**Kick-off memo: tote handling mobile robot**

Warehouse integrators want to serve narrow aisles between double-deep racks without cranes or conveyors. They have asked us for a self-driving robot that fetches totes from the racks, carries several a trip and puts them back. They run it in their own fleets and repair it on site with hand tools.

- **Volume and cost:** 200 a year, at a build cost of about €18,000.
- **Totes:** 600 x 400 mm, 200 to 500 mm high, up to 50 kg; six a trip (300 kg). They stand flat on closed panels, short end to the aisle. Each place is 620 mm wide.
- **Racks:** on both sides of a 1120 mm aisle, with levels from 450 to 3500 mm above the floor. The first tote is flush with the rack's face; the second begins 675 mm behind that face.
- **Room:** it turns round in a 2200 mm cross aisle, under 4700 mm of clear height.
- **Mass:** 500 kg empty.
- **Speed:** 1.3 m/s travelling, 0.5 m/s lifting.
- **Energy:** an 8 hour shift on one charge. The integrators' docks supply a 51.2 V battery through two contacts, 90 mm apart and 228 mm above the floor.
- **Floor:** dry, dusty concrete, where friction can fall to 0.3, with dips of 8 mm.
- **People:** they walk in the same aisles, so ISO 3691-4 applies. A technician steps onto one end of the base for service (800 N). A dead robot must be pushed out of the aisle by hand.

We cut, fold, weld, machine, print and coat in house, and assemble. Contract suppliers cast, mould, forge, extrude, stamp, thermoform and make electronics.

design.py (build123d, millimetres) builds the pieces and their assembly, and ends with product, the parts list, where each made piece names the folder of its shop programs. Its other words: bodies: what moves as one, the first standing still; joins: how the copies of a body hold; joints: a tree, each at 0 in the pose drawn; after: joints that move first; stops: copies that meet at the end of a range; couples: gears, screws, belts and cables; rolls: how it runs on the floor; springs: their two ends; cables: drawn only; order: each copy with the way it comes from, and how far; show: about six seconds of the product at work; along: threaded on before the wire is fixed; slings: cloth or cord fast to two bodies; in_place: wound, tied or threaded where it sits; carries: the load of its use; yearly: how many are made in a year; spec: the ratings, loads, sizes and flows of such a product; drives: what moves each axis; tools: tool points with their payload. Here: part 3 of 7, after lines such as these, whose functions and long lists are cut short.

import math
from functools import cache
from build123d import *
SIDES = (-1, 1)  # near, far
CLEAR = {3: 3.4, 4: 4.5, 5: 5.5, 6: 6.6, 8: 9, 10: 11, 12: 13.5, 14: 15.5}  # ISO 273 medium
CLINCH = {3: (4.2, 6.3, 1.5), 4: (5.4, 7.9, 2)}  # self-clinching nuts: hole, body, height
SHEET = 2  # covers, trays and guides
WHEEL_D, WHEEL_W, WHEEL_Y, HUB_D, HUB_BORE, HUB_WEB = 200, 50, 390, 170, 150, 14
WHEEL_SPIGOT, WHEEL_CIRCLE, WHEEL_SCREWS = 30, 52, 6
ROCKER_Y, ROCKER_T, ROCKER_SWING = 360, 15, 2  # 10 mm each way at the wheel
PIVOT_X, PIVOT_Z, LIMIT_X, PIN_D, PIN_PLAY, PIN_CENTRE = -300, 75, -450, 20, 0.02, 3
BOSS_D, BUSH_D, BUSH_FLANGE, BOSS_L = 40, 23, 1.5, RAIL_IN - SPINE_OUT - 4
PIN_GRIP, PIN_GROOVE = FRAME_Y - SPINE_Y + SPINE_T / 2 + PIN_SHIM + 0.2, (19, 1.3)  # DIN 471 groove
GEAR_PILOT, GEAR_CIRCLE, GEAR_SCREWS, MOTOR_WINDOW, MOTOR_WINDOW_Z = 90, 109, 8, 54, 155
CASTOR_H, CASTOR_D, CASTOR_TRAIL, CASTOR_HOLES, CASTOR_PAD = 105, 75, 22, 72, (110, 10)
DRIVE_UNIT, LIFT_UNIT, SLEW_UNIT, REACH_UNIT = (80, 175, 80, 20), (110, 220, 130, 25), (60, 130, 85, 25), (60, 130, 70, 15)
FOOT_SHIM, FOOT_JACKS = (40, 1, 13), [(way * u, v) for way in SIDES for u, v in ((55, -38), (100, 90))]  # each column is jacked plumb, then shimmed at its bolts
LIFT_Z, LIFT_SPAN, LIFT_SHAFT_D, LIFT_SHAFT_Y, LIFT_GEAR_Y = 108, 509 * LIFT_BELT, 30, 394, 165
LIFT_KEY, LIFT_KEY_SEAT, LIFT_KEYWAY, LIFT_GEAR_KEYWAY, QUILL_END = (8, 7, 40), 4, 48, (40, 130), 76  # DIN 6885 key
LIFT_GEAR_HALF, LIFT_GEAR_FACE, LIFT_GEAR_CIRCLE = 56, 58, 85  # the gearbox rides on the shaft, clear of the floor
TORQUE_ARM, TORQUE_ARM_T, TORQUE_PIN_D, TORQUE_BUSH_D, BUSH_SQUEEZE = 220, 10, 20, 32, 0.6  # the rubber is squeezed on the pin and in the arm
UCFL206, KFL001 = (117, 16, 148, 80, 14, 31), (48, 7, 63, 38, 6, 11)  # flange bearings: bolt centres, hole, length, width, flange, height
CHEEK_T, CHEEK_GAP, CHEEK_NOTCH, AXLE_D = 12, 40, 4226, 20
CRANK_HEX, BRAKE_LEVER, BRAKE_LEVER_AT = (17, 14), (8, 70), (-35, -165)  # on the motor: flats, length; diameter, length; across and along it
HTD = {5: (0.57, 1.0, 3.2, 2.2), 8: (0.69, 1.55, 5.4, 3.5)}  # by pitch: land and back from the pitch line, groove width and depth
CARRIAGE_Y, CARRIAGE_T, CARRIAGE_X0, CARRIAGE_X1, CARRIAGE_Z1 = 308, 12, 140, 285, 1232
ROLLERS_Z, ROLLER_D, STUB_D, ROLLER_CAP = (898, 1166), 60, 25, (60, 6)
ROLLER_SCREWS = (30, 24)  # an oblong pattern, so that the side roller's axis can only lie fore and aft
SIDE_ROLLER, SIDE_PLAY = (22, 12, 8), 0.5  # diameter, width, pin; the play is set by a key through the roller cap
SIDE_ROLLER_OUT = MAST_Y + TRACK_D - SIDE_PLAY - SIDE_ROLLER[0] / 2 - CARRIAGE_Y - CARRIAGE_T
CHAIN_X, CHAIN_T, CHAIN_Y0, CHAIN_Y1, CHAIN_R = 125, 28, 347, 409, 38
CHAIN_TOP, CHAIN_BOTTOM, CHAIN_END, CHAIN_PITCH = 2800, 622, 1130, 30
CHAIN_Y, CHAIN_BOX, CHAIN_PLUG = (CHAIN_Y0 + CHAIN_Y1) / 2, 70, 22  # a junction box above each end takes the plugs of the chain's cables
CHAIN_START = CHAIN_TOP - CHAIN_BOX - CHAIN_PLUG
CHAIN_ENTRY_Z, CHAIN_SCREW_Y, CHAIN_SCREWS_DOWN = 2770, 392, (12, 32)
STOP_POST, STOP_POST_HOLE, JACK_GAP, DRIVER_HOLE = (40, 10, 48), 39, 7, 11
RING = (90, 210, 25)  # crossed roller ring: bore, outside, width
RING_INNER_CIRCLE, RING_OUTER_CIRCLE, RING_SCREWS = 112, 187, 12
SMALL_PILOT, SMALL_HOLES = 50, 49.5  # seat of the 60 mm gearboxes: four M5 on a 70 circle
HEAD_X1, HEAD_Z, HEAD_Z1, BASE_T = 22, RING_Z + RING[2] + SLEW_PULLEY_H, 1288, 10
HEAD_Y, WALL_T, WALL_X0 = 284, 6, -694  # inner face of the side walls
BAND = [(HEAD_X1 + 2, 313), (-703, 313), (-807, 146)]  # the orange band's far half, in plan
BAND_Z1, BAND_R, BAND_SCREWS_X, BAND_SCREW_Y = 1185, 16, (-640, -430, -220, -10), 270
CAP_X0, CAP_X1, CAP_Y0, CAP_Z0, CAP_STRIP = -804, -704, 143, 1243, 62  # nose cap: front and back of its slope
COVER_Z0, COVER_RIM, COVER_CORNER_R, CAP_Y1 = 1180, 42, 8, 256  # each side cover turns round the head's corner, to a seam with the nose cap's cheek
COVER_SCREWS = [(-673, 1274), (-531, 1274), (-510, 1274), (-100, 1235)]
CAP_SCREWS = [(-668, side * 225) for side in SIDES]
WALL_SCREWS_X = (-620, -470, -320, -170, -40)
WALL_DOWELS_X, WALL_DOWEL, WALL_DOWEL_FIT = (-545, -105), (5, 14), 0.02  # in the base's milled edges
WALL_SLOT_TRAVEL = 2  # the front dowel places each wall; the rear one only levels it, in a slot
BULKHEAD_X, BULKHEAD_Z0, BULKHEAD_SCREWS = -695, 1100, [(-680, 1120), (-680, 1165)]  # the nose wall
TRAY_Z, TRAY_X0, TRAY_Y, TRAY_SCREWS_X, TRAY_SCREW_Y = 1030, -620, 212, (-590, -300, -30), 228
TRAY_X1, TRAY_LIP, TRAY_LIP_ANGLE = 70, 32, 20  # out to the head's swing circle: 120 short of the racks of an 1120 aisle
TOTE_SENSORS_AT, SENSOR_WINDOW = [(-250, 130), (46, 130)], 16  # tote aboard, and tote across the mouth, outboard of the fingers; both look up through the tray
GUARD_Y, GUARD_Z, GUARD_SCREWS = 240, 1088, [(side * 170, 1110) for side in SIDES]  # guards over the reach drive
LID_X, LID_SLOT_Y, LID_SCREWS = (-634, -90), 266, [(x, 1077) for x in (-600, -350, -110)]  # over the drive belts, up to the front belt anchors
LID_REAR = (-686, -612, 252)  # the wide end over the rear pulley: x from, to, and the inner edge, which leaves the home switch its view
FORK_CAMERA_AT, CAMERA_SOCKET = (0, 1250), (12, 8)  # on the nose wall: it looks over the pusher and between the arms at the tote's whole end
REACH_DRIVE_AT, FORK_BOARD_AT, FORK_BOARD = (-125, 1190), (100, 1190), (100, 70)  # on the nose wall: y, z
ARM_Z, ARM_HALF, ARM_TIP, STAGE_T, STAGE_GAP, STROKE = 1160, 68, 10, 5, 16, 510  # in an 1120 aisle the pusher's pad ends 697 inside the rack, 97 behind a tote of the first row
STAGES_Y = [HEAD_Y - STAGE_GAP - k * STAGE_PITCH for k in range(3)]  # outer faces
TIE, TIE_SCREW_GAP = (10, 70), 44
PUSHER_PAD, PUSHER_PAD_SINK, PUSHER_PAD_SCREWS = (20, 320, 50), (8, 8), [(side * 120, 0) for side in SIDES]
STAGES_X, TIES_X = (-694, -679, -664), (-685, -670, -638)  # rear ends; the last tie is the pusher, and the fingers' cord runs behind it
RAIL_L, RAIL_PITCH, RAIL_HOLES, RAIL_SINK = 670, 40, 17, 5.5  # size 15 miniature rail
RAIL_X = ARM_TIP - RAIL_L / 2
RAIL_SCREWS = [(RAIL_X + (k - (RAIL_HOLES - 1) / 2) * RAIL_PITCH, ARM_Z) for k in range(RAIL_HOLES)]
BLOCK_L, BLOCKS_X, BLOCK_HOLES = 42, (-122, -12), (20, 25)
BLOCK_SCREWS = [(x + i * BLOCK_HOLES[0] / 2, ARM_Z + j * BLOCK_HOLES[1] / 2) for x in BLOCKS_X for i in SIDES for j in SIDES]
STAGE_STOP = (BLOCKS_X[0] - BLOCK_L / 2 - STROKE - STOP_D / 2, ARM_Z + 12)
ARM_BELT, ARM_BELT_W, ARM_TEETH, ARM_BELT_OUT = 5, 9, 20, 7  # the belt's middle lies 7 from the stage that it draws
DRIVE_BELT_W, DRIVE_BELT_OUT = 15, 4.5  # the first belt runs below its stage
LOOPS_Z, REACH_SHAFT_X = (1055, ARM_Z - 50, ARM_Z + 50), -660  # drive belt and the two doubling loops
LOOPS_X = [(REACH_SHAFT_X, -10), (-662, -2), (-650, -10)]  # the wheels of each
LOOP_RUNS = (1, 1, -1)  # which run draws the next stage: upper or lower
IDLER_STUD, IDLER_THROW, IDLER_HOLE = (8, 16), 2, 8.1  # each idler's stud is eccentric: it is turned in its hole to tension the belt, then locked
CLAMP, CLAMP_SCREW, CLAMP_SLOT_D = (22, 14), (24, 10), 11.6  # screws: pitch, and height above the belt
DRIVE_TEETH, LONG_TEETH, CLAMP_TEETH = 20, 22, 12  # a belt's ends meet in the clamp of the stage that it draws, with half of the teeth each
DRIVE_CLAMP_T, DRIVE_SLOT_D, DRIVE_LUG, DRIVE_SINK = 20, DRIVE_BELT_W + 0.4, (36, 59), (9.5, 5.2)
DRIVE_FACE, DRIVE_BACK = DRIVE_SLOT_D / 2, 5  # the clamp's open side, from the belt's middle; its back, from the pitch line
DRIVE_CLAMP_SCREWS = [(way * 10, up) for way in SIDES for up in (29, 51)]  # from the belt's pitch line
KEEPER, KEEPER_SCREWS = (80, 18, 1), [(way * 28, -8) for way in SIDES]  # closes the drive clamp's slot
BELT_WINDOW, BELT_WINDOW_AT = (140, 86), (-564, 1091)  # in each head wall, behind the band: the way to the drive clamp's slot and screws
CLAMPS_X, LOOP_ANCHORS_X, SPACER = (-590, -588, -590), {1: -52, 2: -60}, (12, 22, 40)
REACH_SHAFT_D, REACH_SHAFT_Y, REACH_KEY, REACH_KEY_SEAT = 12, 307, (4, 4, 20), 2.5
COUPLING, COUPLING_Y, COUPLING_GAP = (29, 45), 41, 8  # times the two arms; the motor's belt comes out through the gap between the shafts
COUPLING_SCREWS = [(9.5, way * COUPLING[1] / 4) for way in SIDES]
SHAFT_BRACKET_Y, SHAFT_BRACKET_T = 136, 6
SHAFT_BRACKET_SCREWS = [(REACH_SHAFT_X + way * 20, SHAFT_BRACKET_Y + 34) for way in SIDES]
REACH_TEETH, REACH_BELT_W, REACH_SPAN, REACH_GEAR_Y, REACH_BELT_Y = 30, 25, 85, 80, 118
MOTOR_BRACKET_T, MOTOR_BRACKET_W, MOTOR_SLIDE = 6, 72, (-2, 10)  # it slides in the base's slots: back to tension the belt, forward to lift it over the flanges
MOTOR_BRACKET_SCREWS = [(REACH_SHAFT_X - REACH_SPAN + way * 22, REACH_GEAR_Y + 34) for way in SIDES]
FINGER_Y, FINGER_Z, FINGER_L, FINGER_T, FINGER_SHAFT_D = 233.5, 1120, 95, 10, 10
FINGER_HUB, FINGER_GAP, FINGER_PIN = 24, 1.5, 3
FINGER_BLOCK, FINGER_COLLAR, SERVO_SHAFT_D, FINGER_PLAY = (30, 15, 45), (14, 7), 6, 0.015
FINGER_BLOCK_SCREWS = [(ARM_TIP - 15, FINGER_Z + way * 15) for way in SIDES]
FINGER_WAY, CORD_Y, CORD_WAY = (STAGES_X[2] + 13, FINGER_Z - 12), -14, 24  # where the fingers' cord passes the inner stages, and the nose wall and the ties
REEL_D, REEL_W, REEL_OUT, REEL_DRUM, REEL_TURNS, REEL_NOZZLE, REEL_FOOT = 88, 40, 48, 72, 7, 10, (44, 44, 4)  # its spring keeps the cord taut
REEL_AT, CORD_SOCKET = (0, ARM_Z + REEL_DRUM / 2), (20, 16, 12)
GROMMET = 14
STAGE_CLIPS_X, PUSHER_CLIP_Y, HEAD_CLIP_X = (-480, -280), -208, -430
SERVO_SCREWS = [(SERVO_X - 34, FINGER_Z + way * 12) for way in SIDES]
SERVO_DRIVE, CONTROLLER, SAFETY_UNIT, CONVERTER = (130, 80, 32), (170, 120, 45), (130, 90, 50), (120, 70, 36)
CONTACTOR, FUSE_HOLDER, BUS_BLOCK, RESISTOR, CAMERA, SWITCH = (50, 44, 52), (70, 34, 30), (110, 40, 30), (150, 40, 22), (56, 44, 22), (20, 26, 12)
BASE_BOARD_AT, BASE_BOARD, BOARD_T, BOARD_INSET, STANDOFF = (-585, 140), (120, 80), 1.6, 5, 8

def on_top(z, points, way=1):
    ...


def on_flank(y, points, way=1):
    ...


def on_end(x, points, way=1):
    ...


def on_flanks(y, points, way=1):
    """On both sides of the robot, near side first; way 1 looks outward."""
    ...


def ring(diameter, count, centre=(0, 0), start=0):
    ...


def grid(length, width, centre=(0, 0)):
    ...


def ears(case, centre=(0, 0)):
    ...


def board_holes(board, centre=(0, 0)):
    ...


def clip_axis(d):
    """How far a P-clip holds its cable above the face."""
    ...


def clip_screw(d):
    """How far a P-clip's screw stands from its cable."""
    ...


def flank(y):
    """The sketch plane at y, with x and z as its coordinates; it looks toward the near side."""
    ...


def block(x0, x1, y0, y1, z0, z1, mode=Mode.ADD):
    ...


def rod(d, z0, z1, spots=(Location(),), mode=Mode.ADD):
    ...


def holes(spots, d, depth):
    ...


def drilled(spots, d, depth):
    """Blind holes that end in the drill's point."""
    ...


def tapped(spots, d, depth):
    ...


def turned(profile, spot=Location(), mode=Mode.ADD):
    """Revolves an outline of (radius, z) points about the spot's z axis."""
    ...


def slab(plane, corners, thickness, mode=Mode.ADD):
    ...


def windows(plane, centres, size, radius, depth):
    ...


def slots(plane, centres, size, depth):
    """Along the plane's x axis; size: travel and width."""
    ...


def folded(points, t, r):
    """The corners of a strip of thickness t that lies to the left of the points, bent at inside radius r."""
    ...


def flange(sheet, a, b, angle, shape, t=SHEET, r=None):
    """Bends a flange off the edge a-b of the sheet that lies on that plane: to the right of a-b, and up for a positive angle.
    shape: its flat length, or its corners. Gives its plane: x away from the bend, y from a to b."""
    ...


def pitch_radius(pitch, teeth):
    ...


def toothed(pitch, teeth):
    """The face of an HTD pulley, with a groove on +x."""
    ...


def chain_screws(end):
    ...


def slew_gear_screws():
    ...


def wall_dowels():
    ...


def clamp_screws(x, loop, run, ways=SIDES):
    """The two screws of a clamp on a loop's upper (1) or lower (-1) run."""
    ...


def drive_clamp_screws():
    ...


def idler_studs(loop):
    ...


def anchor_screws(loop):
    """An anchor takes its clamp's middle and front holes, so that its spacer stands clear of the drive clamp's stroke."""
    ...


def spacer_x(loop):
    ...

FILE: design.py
def make_head_wall():
    face = WALL_T / 2
    with BuildPart() as wall:
        slab(flank(face), [(WALL_X0, HEAD_Z), (HEAD_X1, HEAD_Z), (HEAD_X1, HEAD_Z1 - 5, 4), (WALL_X0, HEAD_Z1 - 5, 4)], WALL_T)
        holes(on_flank(face, [(x, HEAD_Z + BASE_T / 2) for x in WALL_SCREWS_X]), CLEAR[5], WALL_T)
        windows(flank(0), [BELT_WINDOW_AT], BELT_WINDOW, 8, WALL_T)
        holes(on_flank(face, wall_dowels()[:1]), WALL_DOWEL[0] + WALL_DOWEL_FIT, WALL_T)
        slots(flank(0), wall_dowels()[1:], (WALL_SLOT_TRAVEL, WALL_DOWEL[0] + WALL_DOWEL_FIT), WALL_T)
        holes(on_flank(face, idler_studs(0)), IDLER_HOLE, WALL_T)
        holes(on_flank(face, BLOCK_SCREWS), CLEAR[3], WALL_T)
        holes(on_flank(face, anchor_screws(1) + BULKHEAD_SCREWS), CLEAR[4], WALL_T)
        holes(on_flank(face, COVER_SCREWS), 4, WALL_T)
        holes(on_flank(face, [(REACH_SHAFT_X, LOOPS_Z[0])]), REACH_SHAFT_D + 4, WALL_T)
        holes(on_flank(face, ring(KFL001[0], 2, (REACH_SHAFT_X, LOOPS_Z[0]), 90)), 6, WALL_T)
    return wall.part


def nose_wall_nuts():
    """For the side walls, the nose cap, the drive, the shaft guard, the cord reel and the camera."""
    return (on_flanks(HEAD_Y - SHEET, BULKHEAD_SCREWS, -1) + on_top(HEAD_Z1 - 2 * SHEET, CAP_SCREWS, -1) + on_end(BULKHEAD_X, ears(SERVO_DRIVE, REACH_DRIVE_AT))
            + on_end(BULKHEAD_X - SHEET, GUARD_SCREWS, -1) + on_end(BULKHEAD_X, ears(REEL_FOOT, REEL_AT)) + on_end(BULKHEAD_X - SHEET, ears(CAMERA, FORK_CAMERA_AT), -1))


def make_nose_wall():
    """Ties the side walls together, stops the first stage and carries drive, board, cord reel, camera and nose cap."""
    y, top, sheet = HEAD_Y - 2 * SHEET, HEAD_Z1 - 3 * SHEET, Plane.YZ.offset(BULKHEAD_X - SHEET)
    lip = HEAD_Y + WALL_T - COVER_RIM - SHEET
    with BuildPart() as wall:
        slab(sheet, [(-y, BULKHEAD_Z0), (y, BULKHEAD_Z0), (y, top), (-y, top)], SHEET)
        flange(sheet, (y, BULKHEAD_Z0), (y, top - 20), 90, 24)
        flange(sheet, (-y, top - 20), (-y, BULKHEAD_Z0), 90, 24)
        flange(sheet, (lip, top), (-lip, top), 90, 40)
        holes(nose_wall_nuts(), CLINCH[4][0], SHEET)
        holes(on_end(BULKHEAD_X, board_holes(FORK_BOARD, FORK_BOARD_AT)), CLINCH[3][0], SHEET)
        holes(on_end(BULKHEAD_X, [(CORD_Y, ARM_Z)]), REEL_NOZZLE + 1, SHEET)
        holes(on_end(BULKHEAD_X, [FORK_CAMERA_AT]), CAMERA_SOCKET[0] + 2, SHEET)
    return wall.part


def make_band():
    far = BAND[0][1]
    x0, x1 = BAND[1][0] + 20, BAND[0][0]
    z0, z1 = HEAD_Z - SHEET, BAND_Z1
    with BuildPart() as band:
        slab(Plane.XY.offset(z0), folded(BAND + [(x, -y) for x, y in BAND[::-1]], SHEET, BAND_R), z1 - z0)
        for side in SIDES:
            sheet = flank(far if side > 0 else SHEET - far)
            for edge, up, a, b, reach in ((z0, 1, x0, x1, BAND_SCREW_Y - 10), (z1, -1, x1, x0, HEAD_Y + WALL_T + SHEET + 1)):
                block(x0, x1, side * far, side * (far - SHEET), edge, edge + up * 2 * SHEET, Mode.SUBTRACT)
                block(x0 - SHEET, x0, side * far, side * (far - SHEET), edge, edge + up * 3 * SHEET, Mode.SUBTRACT)  # bend relief
                flange(sheet, (a, edge + up * 2 * SHEET), (b, edge + up * 2 * SHEET), side * 90, far - 2 * SHEET - reach)
        holes(on_top(HEAD_Z, [(x, side * BAND_SCREW_Y) for x in BAND_SCREWS_X for side in SIDES]), CLEAR[4], SHEET)
    return band.part


def make_far_side_cover():
    """A flank with its rim and its rounded front corner bent off it."""
    t, y = SHEET, HEAD_Y + WALL_T + SHEET
    x0, top, rim = CAP_X1 + COVER_CORNER_R + t, HEAD_Z1 - 2 * t, COVER_RIM - 2 * t
    length, tip = HEAD_X1 - x0, HEAD_X1 - CAP_X1 - t
    with BuildPart() as cover:
        slab(flank(y), [(x0, COVER_Z0), (HEAD_X1, COVER_Z0), (HEAD_X1, top), (x0, top)], t)
        flange(flank(y), (HEAD_X1, top), (x0, top), 90, [(0, 0), (rim, 0), (rim, tip), (COVER_CORNER_R + t, tip), (t, length), (0, length)])
        flange(flank(y), (x0, top - t), (x0, COVER_Z0), 90, y - t - COVER_CORNER_R - CAP_Y1 - 1, r=COVER_CORNER_R)
        holes(on_flank(y, COVER_SCREWS), CLEAR[4], SHEET)
    return cover.part


def make_near_side_cover():
    with BuildPart() as cover:
        add(mirror(make_far_side_cover(), Plane.XZ, mode=Mode.PRIVATE))
    return cover.part


def make_nose_cap():
    """A sloping top with a front, two cheeks and a flat strip bent off it."""
    t, shoulder = SHEET, CAP_Y1
    front, back = Vector(CAP_X0, 0, CAP_Z0), Vector(CAP_X1, 0, HEAD_Z1)
    rise = (back - front).normalized()
    up, length = rise.cross(Vector(0, 1, 0)), (back - front).length
    slope, sheet = math.degrees(math.asin(rise.Z)), Plane(front - up * t, x_dir=rise, z_dir=up)
    cheek = Vector(CAP_Y0 - shoulder, CAP_X1 - CAP_X0, 0).normalized()
    cheek_angle, edge = up.get_angle(cheek), Vector(length, shoulder - CAP_Y0).normalized()
    setback = lambda angle: 2 * t * math.tan(math.radians(angle / 2))
    x0, x1 = setback(90 - slope), length - setback(slope)
    y0, y1 = (CAP_Y0 + (x * edge.Y - setback(cheek_angle)) / edge.X for x in (x0, x1))
    with BuildPart() as cap:
        slab(sheet, [(x0, -y0), (x1, -y1), (x1, y1), (x0, y0)], t)
        strip = HEAD_Y + WALL_T + t - COVER_RIM - 1
        flange(sheet, (x1, -strip), (x1, strip), -slope, CAP_STRIP)
        flange(sheet, (x0, y0 - 0.5), (x0, 0.5 - y0), slope - 90, CAP_Z0 - COVER_Z0 - x0)
        a, b = Vector(x0, y0) + edge * 0.5, Vector(x1, y1) - edge * 2
        run, tilt = (b - a).length, math.asin(edge.X * rise.Z)
        deep = sheet.from_local_coords(a).Z - t - COVER_Z0
        low, high = (deep * math.cos(tilt), -deep * math.sin(tilt)), ((deep + run * math.sin(tilt)) * math.cos(tilt), run - (deep + run * math.sin(tilt)) * math.sin(tilt))
        flange(sheet, (a.X, -a.Y), (b.X, -b.Y), -cheek_angle, [(0, 0), low, high, (0, run)])
        flange(sheet, (b.X, b.Y), (a.X, a.Y), -cheek_angle, [(0, 0), (high[0], run - high[1]), (low[0], run - low[1]), (0, run)])
        holes(on_top(HEAD_Z1, CAP_SCREWS), CLEAR[4], t)
    return cap.part


def make_fork_tray():
    foot, y, x1 = HEAD_Z + BASE_T, TRAY_Y - SHEET, TRAY_X1
    far = [(y, TRAY_Z - SHEET), (y, foot), (TRAY_SCREW_Y + 9, foot)]
    with BuildPart() as tray:
        slab(Plane.YZ.offset(TRAY_X0), folded([(-v, z) for v, z in far[::-1]] + far, SHEET, SHEET), x1 - TRAY_X0)
        flange(Plane.XY.offset(TRAY_Z - SHEET), (x1, 6 - y), (x1, y - 6), -TRAY_LIP_ANGLE, TRAY_LIP)
        holes(on_top(TRAY_Z, TOTE_SENSORS_AT), SENSOR_WINDOW, SHEET)
        holes(on_top(TRAY_Z, slew_gear_screws()), DRIVER_HOLE, SHEET)
        holes(on_top(foot + SHEET, [(x, side * TRAY_SCREW_Y) for x in TRAY_SCREWS_X for side in SIDES]), CLEAR[4], SHEET)
    return tray.part


def make_far_belt_guard():
    """Stands on the tray's foot and closes the drive belt's way toward the tote and the open end."""
    web, low, end = flank(GUARD_Y), HEAD_Z + BASE_T + 3 * SHEET, HEAD_X1 - 8
    reach, run, drop = HEAD_Y - GUARD_Y - 2 * SHEET, GUARD_Z - low - 2 * SHEET, 5 * SHEET - 1  # the end drops to the head base
    with BuildPart() as guard:
        slab(web, [(TRAY_X0, low), (end, low), (end, GUARD_Z), (TRAY_X0, GUARD_Z)], SHEET)
        flange(web, (TRAY_X0, low), (end - 2 * SHEET, low), 90, GUARD_Y - 2 * SHEET - TRAY_SCREW_Y + 9)
        flange(web, (end, low + 2 * SHEET), (end, GUARD_Z), -90, [(0, 0), (SHEET, 0), (SHEET, -drop), (reach, -drop), (reach, run), (0, run)])
        holes(on_flank(GUARD_Y, LID_SCREWS), CLEAR[4], SHEET)
        holes(on_top(low - SHEET, [(x, TRAY_SCREW_Y) for x in TRAY_SCREWS_X]), CLEAR[4], SHEET)
    return guard.part


def make_near_belt_guard():
    with BuildPart() as guard:
        add(mirror(make_far_belt_guard(), Plane.XZ, mode=Mode.PRIVATE))
    return guard.part


def make_far_belt_lid():
    """Covers the drive belt and its rear pulley from above, and leaves the drive clamp's lug a slot along the head wall."""
    lid, fold, (x0, x1), (rear, end, inner) = Plane.XY.offset(GUARD_Z - SHEET), GUARD_Y + 2 * SHEET, LID_X, LID_REAR
    with BuildPart() as cover:
        slab(lid, [(x0, fold), (x1, fold), (x1, LID_SLOT_Y), (end, LID_SLOT_Y), (end, HEAD_Y - 1), (rear, HEAD_Y - 1), (rear, inner), (x0, inner)], SHEET)
        flange(lid, (x0, fold), (x1, fold), -90, 14)
        holes(on_flank(fold - SHEET, LID_SCREWS), CLINCH[4][0], SHEET)
    return cover.part


def make_near_belt_lid():
    with BuildPart() as cover:
        add(mirror(make_far_belt_lid(), Plane.XZ, mode=Mode.PRIVATE))
    return cover.part


def make_shaft_guard():
    """Hangs on the nose wall, over the cross shaft and its pulley."""
    lid, x0, x1, y = Plane.XY.offset(GUARD_Z - SHEET), BULKHEAD_X + 2 * SHEET, TRAY_X0 - 2 * SHEET - 1, GUARD_Y - 2 * SHEET
    tab, screws_z = GUARD_SCREWS[1][0] + 20, GUARD_SCREWS[1][1]
    with BuildPart() as guard:
        slab(lid, [(x0, -y), (x1, -y), (x1, y), (x0, y)], SHEET)
        flange(lid, (x1, -y), (x1, y), -90, GUARD_Z - TRAY_Z - 3 * SHEET)
        flange(lid, (x0, tab), (x0, -tab), 90, screws_z + 8 - GUARD_Z - SHEET)
        holes(on_end(BULKHEAD_X + SHEET, GUARD_SCREWS), CLEAR[4], SHEET)
    return guard.part

def make_shaft_bracket():
    """Carries the bearing beside the motor's belt."""
    t, foot, wide, centre = SHAFT_BRACKET_T, HEAD_Z + BASE_T, KFL001[2] + 1, (REACH_SHAFT_X, LOOPS_Z[0])
    with BuildPart() as bracket:
        slab(Plane.YZ.offset(REACH_SHAFT_X - wide / 2), folded([(SHAFT_BRACKET_Y, LOOPS_Z[0] + 22), (SHAFT_BRACKET_Y, foot), (SHAFT_BRACKET_SCREWS[0][1] + 12, foot)], t, t), wide)
        holes(on_flank(SHAFT_BRACKET_Y + t, [centre]), REACH_SHAFT_D + 4, t)
        holes(on_flank(SHAFT_BRACKET_Y + t, ring(KFL001[0], 2, centre)), 6, t)
        holes(on_top(foot + t, SHAFT_BRACKET_SCREWS), CLEAR[6], t)
    return bracket.part


def make_motor_bracket():
    t, x, foot = MOTOR_BRACKET_T, REACH_SHAFT_X - REACH_SPAN, HEAD_Z + BASE_T
    with BuildPart() as bracket:
        slab(Plane.YZ.offset(x - MOTOR_BRACKET_W / 2), folded([(REACH_GEAR_Y, LOOPS_Z[0] + MOTOR_BRACKET_W / 2), (REACH_GEAR_Y, foot), (MOTOR_BRACKET_SCREWS[0][1] + 14, foot)], t, t), MOTOR_BRACKET_W)
        holes(on_flank(REACH_GEAR_Y + t, [(x, LOOPS_Z[0])]), SMALL_PILOT + 0.3, t)
        holes(on_flank(REACH_GEAR_Y + t, grid(SMALL_HOLES, SMALL_HOLES, (x, LOOPS_Z[0]))), CLEAR[5], t)
        holes(on_top(foot + t, MOTOR_BRACKET_SCREWS), 6, t)  # screwed from under the head, clear of the belt
    return bracket.part


def reach_keys():
    y = STAGES_Y[0] + DRIVE_BELT_OUT - 6
    return -y, REACH_BELT_Y - 15, y


def reach_shaft(y0, y1):
    wide, high, length = REACH_KEY
    with BuildPart() as shaft:
        rod(REACH_SHAFT_D, y0, y1, on_flank(0, [(0, 0)]))
        chamfer(shaft.edges().filter_by(GeomType.CIRCLE), 0.5)
        with BuildSketch(Plane.XY.offset(REACH_SHAFT_D / 2 - REACH_KEY_SEAT)):  # keyways to DIN 6885
            with Locations(*[(0, y) for y in reach_keys() if y0 < y < y1]):
                SlotOverall(length, wide, rotation=90)
        extrude(amount=high, mode=Mode.SUBTRACT)
    return shaft.part


def make_near_reach_shaft():
    return reach_shaft(-REACH_SHAFT_Y, COUPLING_Y - COUPLING_GAP / 2)


def make_far_reach_shaft():
    return reach_shaft(COUPLING_Y + COUPLING_GAP / 2, REACH_SHAFT_Y)


# Telescopic arms
def stage_plate(stage, ears_above=()):
    """What the three stages share: rail, tie, stop and the clamp of the belt that draws them."""
    face, x0, z0, z1 = STAGE_T / 2, STAGES_X[stage], ARM_Z - ARM_HALF, ARM_Z + ARM_HALF
    tabs = [corner for x in ears_above for corner in ((x + 40, z1), (x + 24, z1 + 18, 4), (x - 20, z1 + 18, 4), (x - 26, z1))]
    slab(flank(face), [(x0, z0, 4), (ARM_TIP, z0, 4), (ARM_TIP, z1, 4), *tabs, (x0, z1, 4)], STAGE_T)
    holes(on_flank(face, RAIL_SCREWS), 3, STAGE_T)
    holes(on_flank(face, [STAGE_STOP]), 4, STAGE_T)
    holes(on_flank(face, tie_screws(stage)), CLEAR[4], STAGE_T)
    if stage:
        holes(on_flank(face, clamp_screws(CLAMPS_X[stage], stage, LOOP_RUNS[stage])), CLEAR[4], STAGE_T)
    else:
        holes(on_flank(face, drive_clamp_screws()), 5, STAGE_T)


def tie_screws(stage):
    return [(TIES_X[stage], ARM_Z + way * TIE_SCREW_GAP / 2) for way in SIDES]


def make_outer_stage():
    with BuildPart() as plate:
        stage_plate(0, [spacer_x(2)])
        holes(on_flank(STAGE_T / 2, BLOCK_SCREWS), CLEAR[3], STAGE_T)
        holes(on_flank(STAGE_T / 2, idler_studs(1)), IDLER_HOLE, STAGE_T)
        holes(on_flank(STAGE_T / 2, anchor_screws(2)), CLEAR[4], STAGE_T)
    return plate.part


def make_middle_stage():
    with BuildPart() as plate:
        stage_plate(1)
        holes(on_flank(STAGE_T / 2, BLOCK_SCREWS), CLEAR[3], STAGE_T)
        holes(on_flank(STAGE_T / 2, idler_studs(2)), IDLER_HOLE, STAGE_T)
    return plate.part


def make_inner_stage():
    with BuildPart() as plate:
        stage_plate(2)
        holes(on_flank(STAGE_T / 2, FINGER_BLOCK_SCREWS), CLEAR[5], STAGE_T)
        holes(on_flank(STAGE_T / 2, SERVO_SCREWS), 3, STAGE_T)
        holes(on_flank(STAGE_T / 2, [FINGER_WAY]), GROMMET, STAGE_T)
        holes(on_flank(STAGE_T / 2, [(x, FINGER_WAY[1] + clip_screw(8)) for x in STAGE_CLIPS_X]), 4, STAGE_T)
    return plate.part


def tie(stage):
    """Milled to length, which sets the gauge of its rails."""
    half = STAGES_Y[stage] - STAGE_T
    with BuildPart() as bar:
        Box(TIE[0], 2 * half, TIE[1])
        tapped(on_flanks(half, [(0, way * TIE_SCREW_GAP / 2) for way in SIDES]), 4, 12)
        if stage < 2:
            holes(on_end(TIE[0] / 2, [(CORD_Y, 0)]), CORD_WAY, TIE[0])
    return bar.part


def make_outer_tie():
    return tie(0)


def make_middle_tie():
    return tie(1)


def make_pusher():
    with BuildPart() as bar:
        add(tie(2))
        holes(on_end(TIE[0] / 2, [(PUSHER_CLIP_Y + clip_screw(4), 0)] + [(CORD_Y, z) for z, _ in ears(CORD_SOCKET)] + PUSHER_PAD_SCREWS), 4, TIE[0])
    return bar.part


def make_pusher_pad():
    """Lengthens the pusher's reach into the second row; its screws' heads lie sunk."""
    t = PUSHER_PAD[0]
    with BuildPart() as pad:
        Box(*PUSHER_PAD)
        holes(on_end(t / 2, PUSHER_PAD_SCREWS), CLEAR[4], t)
        holes(on_end(t / 2, PUSHER_PAD_SCREWS), *PUSHER_PAD_SINK)
    return pad.part


def clamp_length(teeth):
    return teeth * ARM_BELT + 4


def clamp_teeth(teeth):
    land, _, width, depth = HTD[ARM_BELT]
    return [((k - (teeth - 1) / 2) * ARM_BELT, width / 2 - depth - land) for k in range(teeth)]


def toothed_slot(teeth, z0, z1):
    """For an HTD 5M belt. The pitch line is y = 0, and the belt's back lies toward +y."""
    land, back, width, _ = HTD[ARM_BELT]
    block(-clamp_length(teeth), clamp_length(teeth), -land, back, z0, z1, Mode.SUBTRACT)
    rod(width, z0, z1, on_top(0, clamp_teeth(teeth)), Mode.SUBTRACT)


def belt_clamp(teeth, ways):
    """Its slot is open at z = 0, where the stage closes it."""
    half, (high, t) = clamp_length(teeth) / 2, CLAMP
    with BuildPart() as clamp:
        block(-half, half, -6, high - 6, 0, t)
        toothed_slot(teeth, 0, CLAMP_SLOT_D)
        holes(on_top(t, [(way * CLAMP_SCREW[0], CLAMP_SCREW[1]) for way in ways]), 4, t)
    return clamp.part


def make_belt_clamp():
    return belt_clamp(CLAMP_TEETH, (-1, 0, 1))


def make_long_clamp():
    return belt_clamp(LONG_TEETH, SIDES)


def drive_clamp_outline():
    half, (wide, high) = clamp_length(DRIVE_TEETH) / 2, DRIVE_LUG
    right = [(KEEPER[0] / 2, DRIVE_BACK - KEEPER[1]), (KEEPER[0] / 2, -6), (half, -6), (half, DRIVE_BACK), (wide / 2, DRIVE_BACK), (wide / 2, high)]
    return right + [(-x, y) for x, y in right[::-1]]


def make_drive_clamp():
    """Hangs on the outer stage by its lug. The belt's middle is z = 0; the slot opens toward the head wall's window, and a keeper closes it."""
    face, back, (wide, high) = DRIVE_FACE, DRIVE_FACE - DRIVE_CLAMP_T, DRIVE_LUG
    with BuildPart() as clamp:
        slab(Plane.XY.offset(back), drive_clamp_outline(), DRIVE_CLAMP_T)
        block(-wide / 2, wide / 2, DRIVE_BACK, high, back, -DRIVE_BELT_OUT, Mode.SUBTRACT)
        toothed_slot(DRIVE_TEETH, face - DRIVE_SLOT_D, face)
        holes(on_top(face, DRIVE_CLAMP_SCREWS), CLEAR[5], DRIVE_CLAMP_T)
        holes(on_top(face, DRIVE_CLAMP_SCREWS), *DRIVE_SINK)
        tapped(on_top(face, KEEPER_SCREWS), 3, 7)
    return clamp.part


def make_belt_keeper():
    """Lies on the drive clamp's open side at z = 0, over both ends of the belt."""
    length, width, t = KEEPER
    with BuildPart() as keeper:
        with BuildSketch():
            with Locations((0, DRIVE_BACK - width / 2)):
                RectangleRounded(length, width, 2)
        extrude(amount=t)
        holes(on_top(t, KEEPER_SCREWS), CLEAR[3], t)
    return keeper.part


def make_clamp_spacer():
    with BuildPart() as spacer:
        Box(*SPACER[::-1])
        holes(on_flank(SPACER[1] / 2, [(way * CLAMP_SCREW[0] / 2, 0) for way in SIDES]), CLEAR[4], SPACER[1])
    return spacer.part


def make_finger_block():
    length, t, high = FINGER_BLOCK
    with BuildPart() as housing:
        Box(length, t, high)
        holes(on_end(length / 2, [(0, 0)]), FINGER_SHAFT_D + 2, length)
        holes(on_flank(t / 2, [(0, z - FINGER_Z) for _, z in FINGER_BLOCK_SCREWS]), 5, t)
    return housing.part


def make_finger_shaft():
    """The collar's face, which takes the tote's pull, is z = 0; a set screw in the collar bears on the flat of the servo's shaft."""
    r, (collar, deep) = FINGER_SHAFT_D / 2 - FINGER_PLAY, FINGER_COLLAR
    end = FINGER_BLOCK[0] + FINGER_GAP + FINGER_T
    with BuildPart() as shaft:
        turned([(0, -deep), (collar / 2 - 0.5, -deep), (collar / 2, 0.5 - deep), (collar / 2, 0), (r, 0), (r, end - 0.5), (r - 0.5, end), (0, end)])
        drilled(on_top(-deep, [(0, 0)], -1), SERVO_SHAFT_D, deep + 3)
        holes(on_flank(collar / 2, [(0, -deep / 2)]), 4, collar / 2)
        holes(on_flank(r, [(0, end - FINGER_T / 2)]), FINGER_PIN, 2 * r)
    return shaft.part


def make_finger():
    """Lies along x from its pivot; its bore takes the tote's moment, a spring pin the pull and the servo's torque."""
    hub = FINGER_HUB / 2
    half = [(-hub, hub, 9), (16, hub, 12), (34, 7, 40), (FINGER_L, 6, 5)]
    with BuildPart() as finger:
        slab(Plane.XY, half + [(x, -y, r) for x, y, r in half[::-1]], FINGER_T)
        holes(on_top(FINGER_T, [(0, 0)]), FINGER_SHAFT_D, FINGER_T)
        holes(on_flank(hub, [(0, FINGER_T / 2)]), FINGER_PIN, FINGER_HUB)
    return finger.part


# Circuit boards
def bare_board(size):
    with BuildPart() as board:
        with BuildSketch():
            Rectangle(*size)
            with Locations(*board_holes(size)):
                Circle(1.6, mode=Mode.SUBTRACT)
        extrude(amount=BOARD_T)
    return board.part


def make_base_board():
    return bare_board(BASE_BOARD)


def make_fork_board():
    return bare_board(FORK_BOARD)


# Bought: fasteners
@cache
def make_screw(head, d, length):
    """ISO 4762 cap, ISO 7380 button, ISO 10642 countersunk or ISO 4026 set screw."""
    cap = {3: 5.5, 4: 7, 5: 8.5, 6: 10, 8: 13, 10: 16, 12: 18, 14: 21}[d] / 2
    button = {3: 5.7, 4: 7.6, 5: 9.5, 6: 10.5, 8: 14}.get(d, 0) / 2
    shapes = {"cap": ([(cap, 0), (cap, 0.9 * d), (cap - 0.1 * d, d)], d, 0.8),
              "button": ([(button, 0), (button, 0.09 * d), (0.8 * button, 0.34 * d), (0.42 * d, 0.55 * d)], 0.55 * d, 0.6),
              "countersunk": ([(1.12 * d, 0)], 0, 0.6), "set": ([], 0, 0.5)}
    outline, top, key = shapes[head]
    with BuildPart() as screw:
        turned([(0, -length), (0.4 * d, -length), (d / 2, 0.1 * d - length), (d / 2, -0.62 * d * (head == "countersunk")), *outline, (0, top)])
        with BuildSketch(Plane.XY.offset(top)):
            RegularPolygon(key * d / 2, 6, major_radius=False)
        extrude(amount=-0.4 * d, mode=Mode.SUBTRACT)
    return screw.part


def make_sleeve(bore, outside, length):
    """A washer, shim, spacer or plain bush."""
    with BuildPart() as sleeve:
        rod(outside, 0, length)
        rod(bore, 0, length, mode=Mode.SUBTRACT)
    return sleeve.part


def make_circlip():
    with BuildPart() as clip:
        with BuildSketch():
            with Locations((0.6, 0)):
                Circle(12.4)
            with Locations((-11.8, 0)):
                RectangleRounded(5, 11, 2)
            Circle(PIN_GROOVE[0] / 2, mode=Mode.SUBTRACT)
            with Locations((-12, 0)):
                Rectangle(10, 2, mode=Mode.SUBTRACT)
        extrude(amount=1.2)
    return clip.part


def make_dowel(d, length):
    with BuildPart() as dowel:
        rod(d, 0, length)
        chamfer(dowel.edges().filter_by(GeomType.CIRCLE), 0.08 * d)
    return dowel.part


def make_foot_shim():
    size, t, slot = FOOT_SHIM
    with BuildPart() as shim:
        with BuildSketch():
            RectangleRounded(size, size, 3)
        extrude(amount=t)
        slots(Plane.XY, [(size / 2, 0)], (size, slot), t)
    return shim.part


def make_torque_bush():
    r, bore, t = (TORQUE_BUSH_D + BUSH_SQUEEZE) / 2, (TORQUE_PIN_D - BUSH_SQUEEZE) / 2, TORQUE_ARM_T
    with BuildPart() as bush:
        turned([(bore, 0), (r, 0), (r, t), (r + 4, t), (r + 4, t + 3), (bore, t + 3)])
    return bush.part


def make_key(size):
    """Lies along z; its underside is y = 0."""
    wide, high, length = size
    with BuildPart() as key:
        with BuildSketch(Plane.XZ):
            SlotOverall(length, wide, rotation=90)
        extrude(amount=-high)
    return key.part


def make_flanged_bush():
    with BuildPart() as bush:
        turned([(PIN_D / 2, BUSH_FLANGE), (15, BUSH_FLANGE), (15, 0), (BUSH_D / 2, 0), (BUSH_D / 2, -20), (PIN_D / 2, -20)])
    return bush.part


def make_buffer(d, high, thread, stud):
    with BuildPart() as buffer:
        turned([(0, -stud), (thread / 2, -stud), (thread / 2, 0), (d / 2, 0), (d / 2, high - 1), (d / 2 - 1, high), (0, high)])
    return buffer.part


def make_clinch_nut(d):
    hole, body, high = CLINCH[d]
    with BuildPart() as nut:
        turned([(d / 2, -0.9), (hole / 2, -0.9), (hole / 2, 0), (body / 2, 0), (body / 2, high), (d / 2, high)])
    return nut.part


def hexagon(flats, high):
    with BuildSketch() as section:
        RegularPolygon(flats / 2, 6, major_radius=False)
    extrude(section.sketch, high)


def key_socket(flats, spot):
    with BuildSketch(Plane(spot)) as section:
        RegularPolygon(flats / 2, 6, major_radius=False)
    extrude(section.sketch, flats, mode=Mode.SUBTRACT)


def make_nut(d, flats, high, insert=0):
    """With an insert, a lock nut to ISO 7040."""
    with BuildPart() as nut:
        hexagon(flats, high)
        rod(0.9 * flats, 0, high + insert)
        rod(d, 0, high + insert, mode=Mode.SUBTRACT)
    return nut.part


def make_spring_pin():
    """ISO 8752, as fitted; it runs down from z = 0."""
    with BuildPart() as pin:
        rod(FINGER_PIN, -FINGER_HUB, 0)
        chamfer(pin.edges().filter_by(GeomType.CIRCLE), 0.3)
        rod(0.6 * FINGER_PIN, -FINGER_HUB, 0, mode=Mode.SUBTRACT)
        block(-0.18, 0.18, -FINGER_PIN, 0, -FINGER_HUB, 0, Mode.SUBTRACT)
    return pin.part


def make_clip(d):
    """A P-clip: the cable runs along y, the screw stands on +x."""
    axis = on_flank(0, [(0, clip_axis(d))])
    with BuildPart() as clip:
        block(0, clip_screw(d) + 5, -5, 5, 0, 1.6)
        rod(2 * clip_axis(d) - 0.2, -5, 5, axis)
        rod(d + 0.4, -5, 5, axis, Mode.SUBTRACT)
        holes(on_top(1.6, [(clip_screw(d), 0)]), CLEAR[4], 1.6)
    return clip.part


def make_grommet(wall):
    """The wall's face is z = 0; the tapered lip is pushed through from above."""
    r = GROMMET / 2
    with BuildPart() as grommet:
        turned([(5, 1.5), (r + 1.5, 1.5), (r + 1.5, 0), (r, 0), (r, -wall), (r + 0.7, -wall), (r - 0.5, -wall - 1.5), (5, -wall - 1.5)])
    return grommet.part


def make_standoff():
    with BuildPart() as standoff:
        hexagon(5.5, STANDOFF)
        rod(3, -4, 0)
        holes(on_top(STANDOFF, [(0, 0)]), 3, 6)
    return standoff.part


# Bought: servo gear motors
def square(size, z0, z1, spot=Location()):
    with BuildSketch(Plane(spot * Pos(0, 0, z0))) as section:
        Rectangle(size, size)
        chamfer(section.vertices(), size / 10)
    extrude(section.sketch, z1 - z0)


def motor_plugs(unit):
    """Power with brake, and encoder."""
    size, length = unit[:2]
    return [(0, size / 2 + 12, -0.6 * length), (0, size / 2 + 12, 16 - length)]


def make_motor(unit):
    """Flange, stator, brake and encoder housings, behind z = 0."""
    size, length = unit[:2]
    with BuildPart() as motor:
        square(size, -12, 0)
        square(size - 3, -0.55 * length, -12)
        square(size, 30 - length, -0.55 * length)
        square(size - 6, -length, 30 - length)
        for x, y, z in motor_plugs(unit):
            rod(18, -20, 0, on_flank(y, [(x, z)]))
        rod(size / 2 + 1, -0.55 * length, -14, mode=Mode.SUBTRACT)
        rod(0.75 * size + 1, -0.68 * length - 1, -0.68 * length + 5, mode=Mode.SUBTRACT)
        rod(size / 4 + 0.2, 10 - length, 0, mode=Mode.SUBTRACT)
    return motor.part


def make_rotor(unit, reach):
    """Magnets, brake disc and the shaft that ends in the sun gear, whose teeth aren't drawn."""
    size, length = unit[:2]
    with BuildPart() as rotor:
        rod(size / 4, 11 - length, reach)
        rod(size / 2, 1 - 0.55 * length, -15)
        rod(0.75 * size, -0.68 * length, -0.68 * length + 4)
    return rotor.part


def make_lift_motor():
    """The brake's release lever springs back when let go; it is drawn as one with the housing."""
    (size, length), (d, high) = LIFT_UNIT[:2], BRAKE_LEVER
    root = on_flank(size / 2, [BRAKE_LEVER_AT])
    with BuildPart() as motor:
        add(make_motor(LIFT_UNIT))
        rod(d, 0, high, root)
        rod(2 * d, high - 25, high, root)
        rod(size / 4 + 0.2, -length, 0, mode=Mode.SUBTRACT)
    return motor.part


def make_lift_rotor():
    """Its shaft runs on through the encoder, and ends in a hexagon for a hand crank."""
    size, length, gearbox, _ = LIFT_UNIT
    with BuildPart() as rotor:
        add(make_rotor(LIFT_UNIT, gearbox - 25.2))
        rod(size / 4, -length, 0)
        hexagon(CRANK_HEX[0], -length - CRANK_HEX[1])
    return rotor.part


def make_wheel_gearbox():
    size, _, length, _ = DRIVE_UNIT
    with BuildPart() as box:
        square(size, -length, 20 - length)
        rod(GEAR_PILOT - 0.03, 20 - length, 26)
        rod(GEAR_CIRCLE + 15, -8, 0)
        holes(on_top(0, ring(GEAR_CIRCLE, GEAR_SCREWS, start=22.5)), CLEAR[6], 8)
        rod(70.4, -20.5, 26, mode=Mode.SUBTRACT)
        rod(size / 4 + 0.2, -length, 0, mode=Mode.SUBTRACT)
    return box.part


def make_wheel_flange():
    face = WHEEL_Y - ROCKER_Y + ROCKER_T / 2
    with BuildPart() as carrier:
        rod(70, -20, face)
        rod(WHEEL_SPIGOT - 0.03, face, face + 6)
        holes(on_top(face, ring(WHEEL_CIRCLE, WHEEL_SCREWS)), 8, 14)
    return carrier.part


def make_lift_gearbox():
    """Its output axis is z; the motor stands on +x, and the torque arm's face looks toward -z."""
    size, _, length, _ = LIFT_UNIT
    half, neck = LIFT_GEAR_HALF, on_end(0, [(0, 0)])
    with BuildPart() as box:
        block(-half, half, -half, half, -55, 55)
        chamfer(box.edges().filter_by(Axis.Z).group_by(Axis.Y)[-1], 16)
        rod(LIFT_GEAR_CIRCLE + 20, -LIFT_GEAR_FACE, -55)
        rod(90, half, length - 15, neck)
        square(size, length - 15, length, neck[0])
        holes(on_top(-LIFT_GEAR_FACE, ring(LIFT_GEAR_CIRCLE, 4, start=45), -1), 8, 18)
        rod(50.4, -60, 60, mode=Mode.SUBTRACT)
        rod(size / 4 + 0.2, 0, length, neck, Mode.SUBTRACT)
    return box.part


def make_lift_quill():
    with BuildPart() as quill:
        rod(50, -60, QUILL_END)
        rod(LIFT_SHAFT_D + 0.03, -60, QUILL_END, mode=Mode.SUBTRACT)
        block(-LIFT_KEY[0] / 2, LIFT_KEY[0] / 2, 0, LIFT_SHAFT_D / 2 + 3.3, -60, QUILL_END, Mode.SUBTRACT)
        holes(on_flank(25, [(0, QUILL_END - 10)]), 8, 10)
    return quill.part


def small_gear_seat(pilot):
    rod(SMALL_PILOT, 0, pilot)
    holes(on_top(0, grid(SMALL_HOLES, SMALL_HOLES)), 5, 12)
    rod(30.4, -50.5, pilot, mode=Mode.SUBTRACT)


def make_slew_gearbox():
    """Its output axis is z; the motor stands on +y."""
    size, _, length, _ = SLEW_UNIT
    neck = on_flank(0, [(0, -size / 2 - 1)])
    with BuildPart() as box:
        block(-35, 35, -35, 35, -size - 2, 0)
        rod(54, 35, length - 12, neck)
        square(size, length - 12, length, neck[0])
        small_gear_seat(8)
        rod(size / 4 + 0.2, 0, length, neck, Mode.SUBTRACT)
    return box.part


def make_reach_gearbox():
    size, _, length, _ = REACH_UNIT
    with BuildPart() as box:
        square(size + 6, -20, 0)
        rod(size, 12 - length, -20)
        square(size, -length, 12 - length)
        small_gear_seat(3.5)
        rod(size / 4 + 0.2, -length, 0, mode=Mode.SUBTRACT)
    return box.part


def make_gear_shaft(d, pilot, end, key):
    """Planet carrier and output shaft, with its key on +y."""
    with BuildPart() as shaft:
        rod(30, -50, pilot)
        rod(d, pilot, end)
        block(-key / 2, key / 2, 0, d / 2 + key * 0.4, pilot + 8, end)
    return shaft.part


# Bought: belts and pulleys
def pulley_edge(width):
    """From the belt's middle to the outside of a flange."""
    return width / 2 + (3 if width > 25 else 2.5 if width > 10 else 1.5)


def flanged_teeth(pitch, teeth, width):
    face, edge = width / 2 + (1 if width > 10 else 0.5), pulley_edge(width)
    rod(2 * pitch_radius(pitch, teeth) + (pitch if width > 10 else 3), face, edge, [Location(), Rot(180, 0, 0)])
    extrude(Pos(0, 0, -face) * toothed(pitch, teeth), 2 * face, dir=(0, 0, 1))


def make_pulley(pitch, teeth, width, bore, hub, key, screw):
    """The belt's middle is z = 0, the hub lies toward +z, keyway and set screw toward +y."""
    edge = pulley_edge(width)
    with BuildPart() as seat:
        rod(bore + 0.02, -edge, edge + hub[1])
        block(-key / 2, key / 2, 0, bore / 2 + key * 0.4 + 0.2, -edge, edge + hub[1])
        rod(screw, 0, hub[0] / 2, on_flank(0, [(0, edge + hub[1] / 2)]))
    with BuildPart() as pulley:
        rod(hub[0], edge, edge + hub[1])
        flanged_teeth(pitch, teeth, width)
        add(seat.part, mode=Mode.SUBTRACT)
    return pulley.part


def make_idler(pitch, teeth, width, bore):
    with BuildPart() as idler:
        flanged_teeth(pitch, teeth, width)
        rod(bore + 0.2, -width, width, mode=Mode.SUBTRACT)
    return idler.part


def make_lift_idler_core():
    """Two 6004 bearings, with their spacers."""
    with BuildPart() as core:
        rod(42, -18, 18)
        rod(28, -CHEEK_GAP / 2 + 0.5, CHEEK_GAP / 2 - 0.5)
        rod(AXLE_D, -CHEEK_GAP, CHEEK_GAP, mode=Mode.SUBTRACT)
    return core.part


def make_arm_idler_core(width, out):
    """The wheel's axis is z, and its middle lies so far out; the stud, with a hexagon socket in its end, stands off that axis."""
    (d, length), edge, stud = IDLER_STUD, pulley_edge(width), Pos(0, IDLER_THROW, 0)
    with BuildPart() as core:
        rod(22, 0, out - edge - 0.2)
        rod(14, 0, out + edge)
        rod(d, -length, 0, [stud])
        key_socket(4, stud * Pos(0, 0, -length))
    return core.part


def make_belt(pitch, width, teeth_1, teeth_2, span):
    """Round a pulley at the origin and another on +x. Its teeth are left off."""
    land, back, _, _ = HTD[pitch]
    r1, r2 = pitch_radius(pitch, teeth_1), pitch_radius(pitch, teeth_2)
    lean = math.asin((r1 - r2) / span)
    with BuildPart() as belt:
        with BuildSketch():
            for grow, mode in ((back, Mode.ADD), (-land, Mode.SUBTRACT)):
                top = [(x + (r + grow) * math.sin(lean), (r + grow) * math.cos(lean)) for x, r in ((0, r1), (span, r2))]
                low = [(x, -y) for x, y in top]
                with BuildLine():
                    Line(*top)
                    ThreePointArc(top[1], (span + r2 + grow, 0), low[1])
                    Line(low[1], low[0])
                    ThreePointArc(low[0], (-r1 - grow, 0), top[0])
                make_face(mode=mode)
        extrude(amount=width / 2, both=True)
    return belt.part


def make_loop_belt(loop, width):
    return make_belt(ARM_BELT, width, ARM_TEETH, ARM_TEETH, LOOPS_X[loop][1] - LOOPS_X[loop][0])


# Bought: bearings, guides and wheels
def make_flange_unit(unit, race):
    bolts, hole, length, width, t, high = unit
    with BuildPart() as housing:
        with BuildSketch():
            Circle(width / 2)
            with Locations(*ring(bolts, 2)):
                Circle((length - bolts) / 2)
            make_hull()
        extrude(amount=t)
        rod(0.88 * width, 0, high)
        holes(on_top(t, ring(bolts, 2)), hole, t)
        rod(race + 0.2, 0, high, mode=Mode.SUBTRACT)
    return housing.part


def make_coupling():
    """Slit on +x; a screw across the slit at each end draws it shut."""
    d, length = COUPLING
    with BuildPart() as sleeve:
        rod(d, -length / 2, length / 2)
        rod(REACH_SHAFT_D + 0.02, -length / 2, length / 2, mode=Mode.SUBTRACT)
        block(0, d, -0.6, 0.6, -length, length, Mode.SUBTRACT)
        rod(7.6, 4, d, on_flank(0, COUPLING_SCREWS), Mode.SUBTRACT)
        rod(CLEAR[4], 0, d, on_flank(0, COUPLING_SCREWS), Mode.SUBTRACT)
        holes(on_flank(0, COUPLING_SCREWS), 4, d)
    return sleeve.part


def make_flange_race(bore, race, length, screw):
    with BuildPart() as inner:
        rod(race, 1.5, length)
        rod(bore + 0.02, 0, length, mode=Mode.SUBTRACT)
        holes(on_flank(race / 2, [(0, length - 0.8 * screw)], 1), screw, race / 2)
    return inner.part


def make_outer_ring():
    with BuildPart() as outer:
        turned([(76, 0), (RING[1] / 2, 0), (RING[1] / 2, RING[2]), (76, RING[2]), (76, 18), (81, RING[2] / 2), (76, 7)])
        holes(on_top(RING[2], ring(RING_OUTER_CIRCLE, RING_SCREWS)), CLEAR[8], RING[2])
        holes(on_top(RING[2], ring(RING_OUTER_CIRCLE, RING_SCREWS)), 14, 8.6)
    return outer.part


def make_inner_ring():
    """Its rollers are drawn as a ridge."""
    with BuildPart() as inner:
        turned([(RING[0] / 2, 0), (71, 0), (71, 2), (80.9, RING[2] / 2), (71, RING[2] - 2), (71, RING[2]), (RING[0] / 2, RING[2])])
        holes(on_top(0, ring(RING_INNER_CIRCLE, RING_SCREWS), -1), CLEAR[8], RING[2])
        holes(on_top(0, ring(RING_INNER_CIRCLE, RING_SCREWS), -1), 14, 8.6)
    return inner.part


def make_roller_stub():
    """The shoulder is z = 0. The side roller's pin lies along x; a socket screw in the seat's end moves it in and out"""
    (d, width, pin), seat = SIDE_ROLLER, 0.3 - CARRIAGE_T
    with BuildPart() as stub:
        turned([(0, seat), (STUB_D / 2 - 0.5, seat), (STUB_D / 2 - 0.02, seat + 0.5), (STUB_D / 2 - 0.02, 0), (25, 0), (25, 17), (18, 17), (18, 41), (0, 41)])
        block(-width / 2 - 0.2, width / 2 + 0.2, -d / 2 - 1, d / 2 + 1, SIDE_ROLLER_OUT - d / 2 - 1, 41, Mode.SUBTRACT)
        rod(pin, -width, width, on_end(0, [(0, SIDE_ROLLER_OUT)]))
        holes(on_top(0, grid(*ROLLER_SCREWS), -1), 5, 14)
        key_socket(5, Pos(0, 0, seat))
    return stub.part


def make_side_roller():
    d, width, pin = SIDE_ROLLER
    with BuildPart() as roller:
        rod(d, -width / 2, width / 2)
        fillet(roller.edges().filter_by(GeomType.CIRCLE), 1.5)
        rod(pin + 0.2, -width, width, mode=Mode.SUBTRACT)
    return roller.part


def make_roller():
    with BuildPart() as roller:
        turned([(18.1, 17.3), (ROLLER_D / 2 - 1, 17.3), (ROLLER_D / 2, 18.3), (ROLLER_D / 2, 40), (ROLLER_D / 2 - 1, 41), (18.1, 41)])
    return roller.part


def rail_section(play):
    half = [(7.5 + play, -play), (7.5 + play, 4.5), (6.3 + play, 5.8), (6.3 + play, 6.8), (7.5 + play, 8), (7.5 + play, 10 + play)]
    return half + [(-y, z) for y, z in half[::-1]]


def make_rail():
    with BuildPart() as rail:
        slab(Plane.YZ.offset(-RAIL_L / 2), rail_section(0), RAIL_L)
        spots = on_top(10, [(x - RAIL_X, 0) for x, _ in RAIL_SCREWS])
        holes(spots, 3.5, 10)
        holes(spots, 6, 10 - RAIL_SINK)
    return rail.part


def make_rail_block():
    with BuildPart() as carriage:
        block(-13.5, 13.5, -16, 16, 4, STAGE_GAP)
        block(-BLOCK_L / 2, BLOCK_L / 2, -15.5, 15.5, 4, STAGE_GAP - 0.6)
        slab(Plane.YZ.offset(-BLOCK_L), rail_section(0.1), 2 * BLOCK_L, Mode.SUBTRACT)
        holes(on_top(STAGE_GAP, grid(*BLOCK_HOLES)), 3, 4.5)
    return carriage.part


def make_wheel_hub():
    """The inner face, which seats on the gearbox flange, is z = 0."""
    rim, bore, pilot = HUB_D / 2, HUB_BORE / 2, WHEEL_SPIGOT / 2
    with BuildPart() as hub:
        turned([(pilot + 1, 0), (rim, 0), (rim, WHEEL_W), (bore + 1, WHEEL_W), (bore, WHEEL_W - 1), (bore, HUB_WEB + 3), (bore - 3, HUB_WEB), (pilot, HUB_WEB), (pilot, 1)])
        holes(on_top(HUB_WEB, ring(WHEEL_CIRCLE, WHEEL_SCREWS)), CLEAR[8], HUB_WEB)
    return hub.part


def make_tyre():
    with BuildPart() as tyre:
        turned([(HUB_D / 2, 0), (WHEEL_D / 2, 0), (WHEEL_D / 2, WHEEL_W), (HUB_D / 2, WHEEL_W)])
        fillet(tyre.edges().filter_by(GeomType.CIRCLE).group_by(SortBy.RADIUS)[-1], 4)
    return tyre.part


def make_castor_plate():
    with BuildPart() as plate:
        with BuildSketch():
            RectangleRounded(CASTOR_HOLES + 20, CASTOR_HOLES + 20, 9)
        extrude(amount=-6)
        rod(72, -13, -6)
        holes(on_top(0, grid(CASTOR_HOLES, CASTOR_HOLES)), CLEAR[8], 6)
    return plate.part


def make_castor_fork():
    axle = CASTOR_D / 2 - CASTOR_H
    with BuildPart() as fork:
        rod(72, -24, -13.2)
        slab(flank(10), [(-22, -24), (CASTOR_TRAIL - 20, axle - 16, 10), (CASTOR_TRAIL + 18, axle - 16, 10), (30, -24)], 20)
        rod(15.2, -10, 10, on_flank(0, [(CASTOR_TRAIL, axle)]), Mode.SUBTRACT)
    return fork.part


def make_castor_wheels():
    r = CASTOR_D / 2
    half = [(7.5, 10.3), (r - 2, 10.3), (r, 12.3), (r, 27), (r - 2, 29), (r - 12, 29), (r - 14, 26), (0, 26)]
    with BuildPart() as wheels:
        turned([(x, -z) for x, z in half[::-1]] + half)
    return wheels.part

def make_cable_chain():
    """Fixed at the top of its guide; it hangs in a loop and rises to the carriage."""
    half, wide, moving = CHAIN_T / 2, CHAIN_Y1 - CHAIN_Y0, CHAIN_X - 2 * CHAIN_R
    ends = ((CHAIN_X, CHAIN_START), (moving, CHAIN_END))
    loop = lambda d: [(CHAIN_X + d, CHAIN_START), (CHAIN_X - d, CHAIN_START), (CHAIN_X - d, CHAIN_BOTTOM + half + d, CHAIN_R - d - 0.5), (moving + d, CHAIN_BOTTOM + half + d, CHAIN_R - d - 0.5), (moving + d, CHAIN_END),
                      (moving - d, CHAIN_END), (moving - d, CHAIN_BOTTOM + half - d, CHAIN_R + d - 0.5), (CHAIN_X + d, CHAIN_BOTTOM + half - d, CHAIN_R + d - 0.5)]
    with BuildPart() as chain:
        slab(flank(CHAIN_Y1), loop(half), wide)
        slab(flank(CHAIN_Y1 - 4), loop(half - 4), wide - 8, Mode.SUBTRACT)
        for x, end in ends:
            block(x + half, x + half + 3, CHAIN_SCREW_Y - 13, CHAIN_SCREW_Y + 13, end - 42, end)
            holes(on_end(x - half, chain_screws(end), -1), 9, 5)
            holes(on_end(x + half + 3, chain_screws(end)), CLEAR[4], 8)
        with Locations(*[(x - half, CHAIN_Y, z) for x, end in ends for z in range(CHAIN_BOTTOM + 70, end - 50, CHAIN_PITCH)]):
            Box(10, wide - 8, 9, mode=Mode.SUBTRACT)
    return chain.part
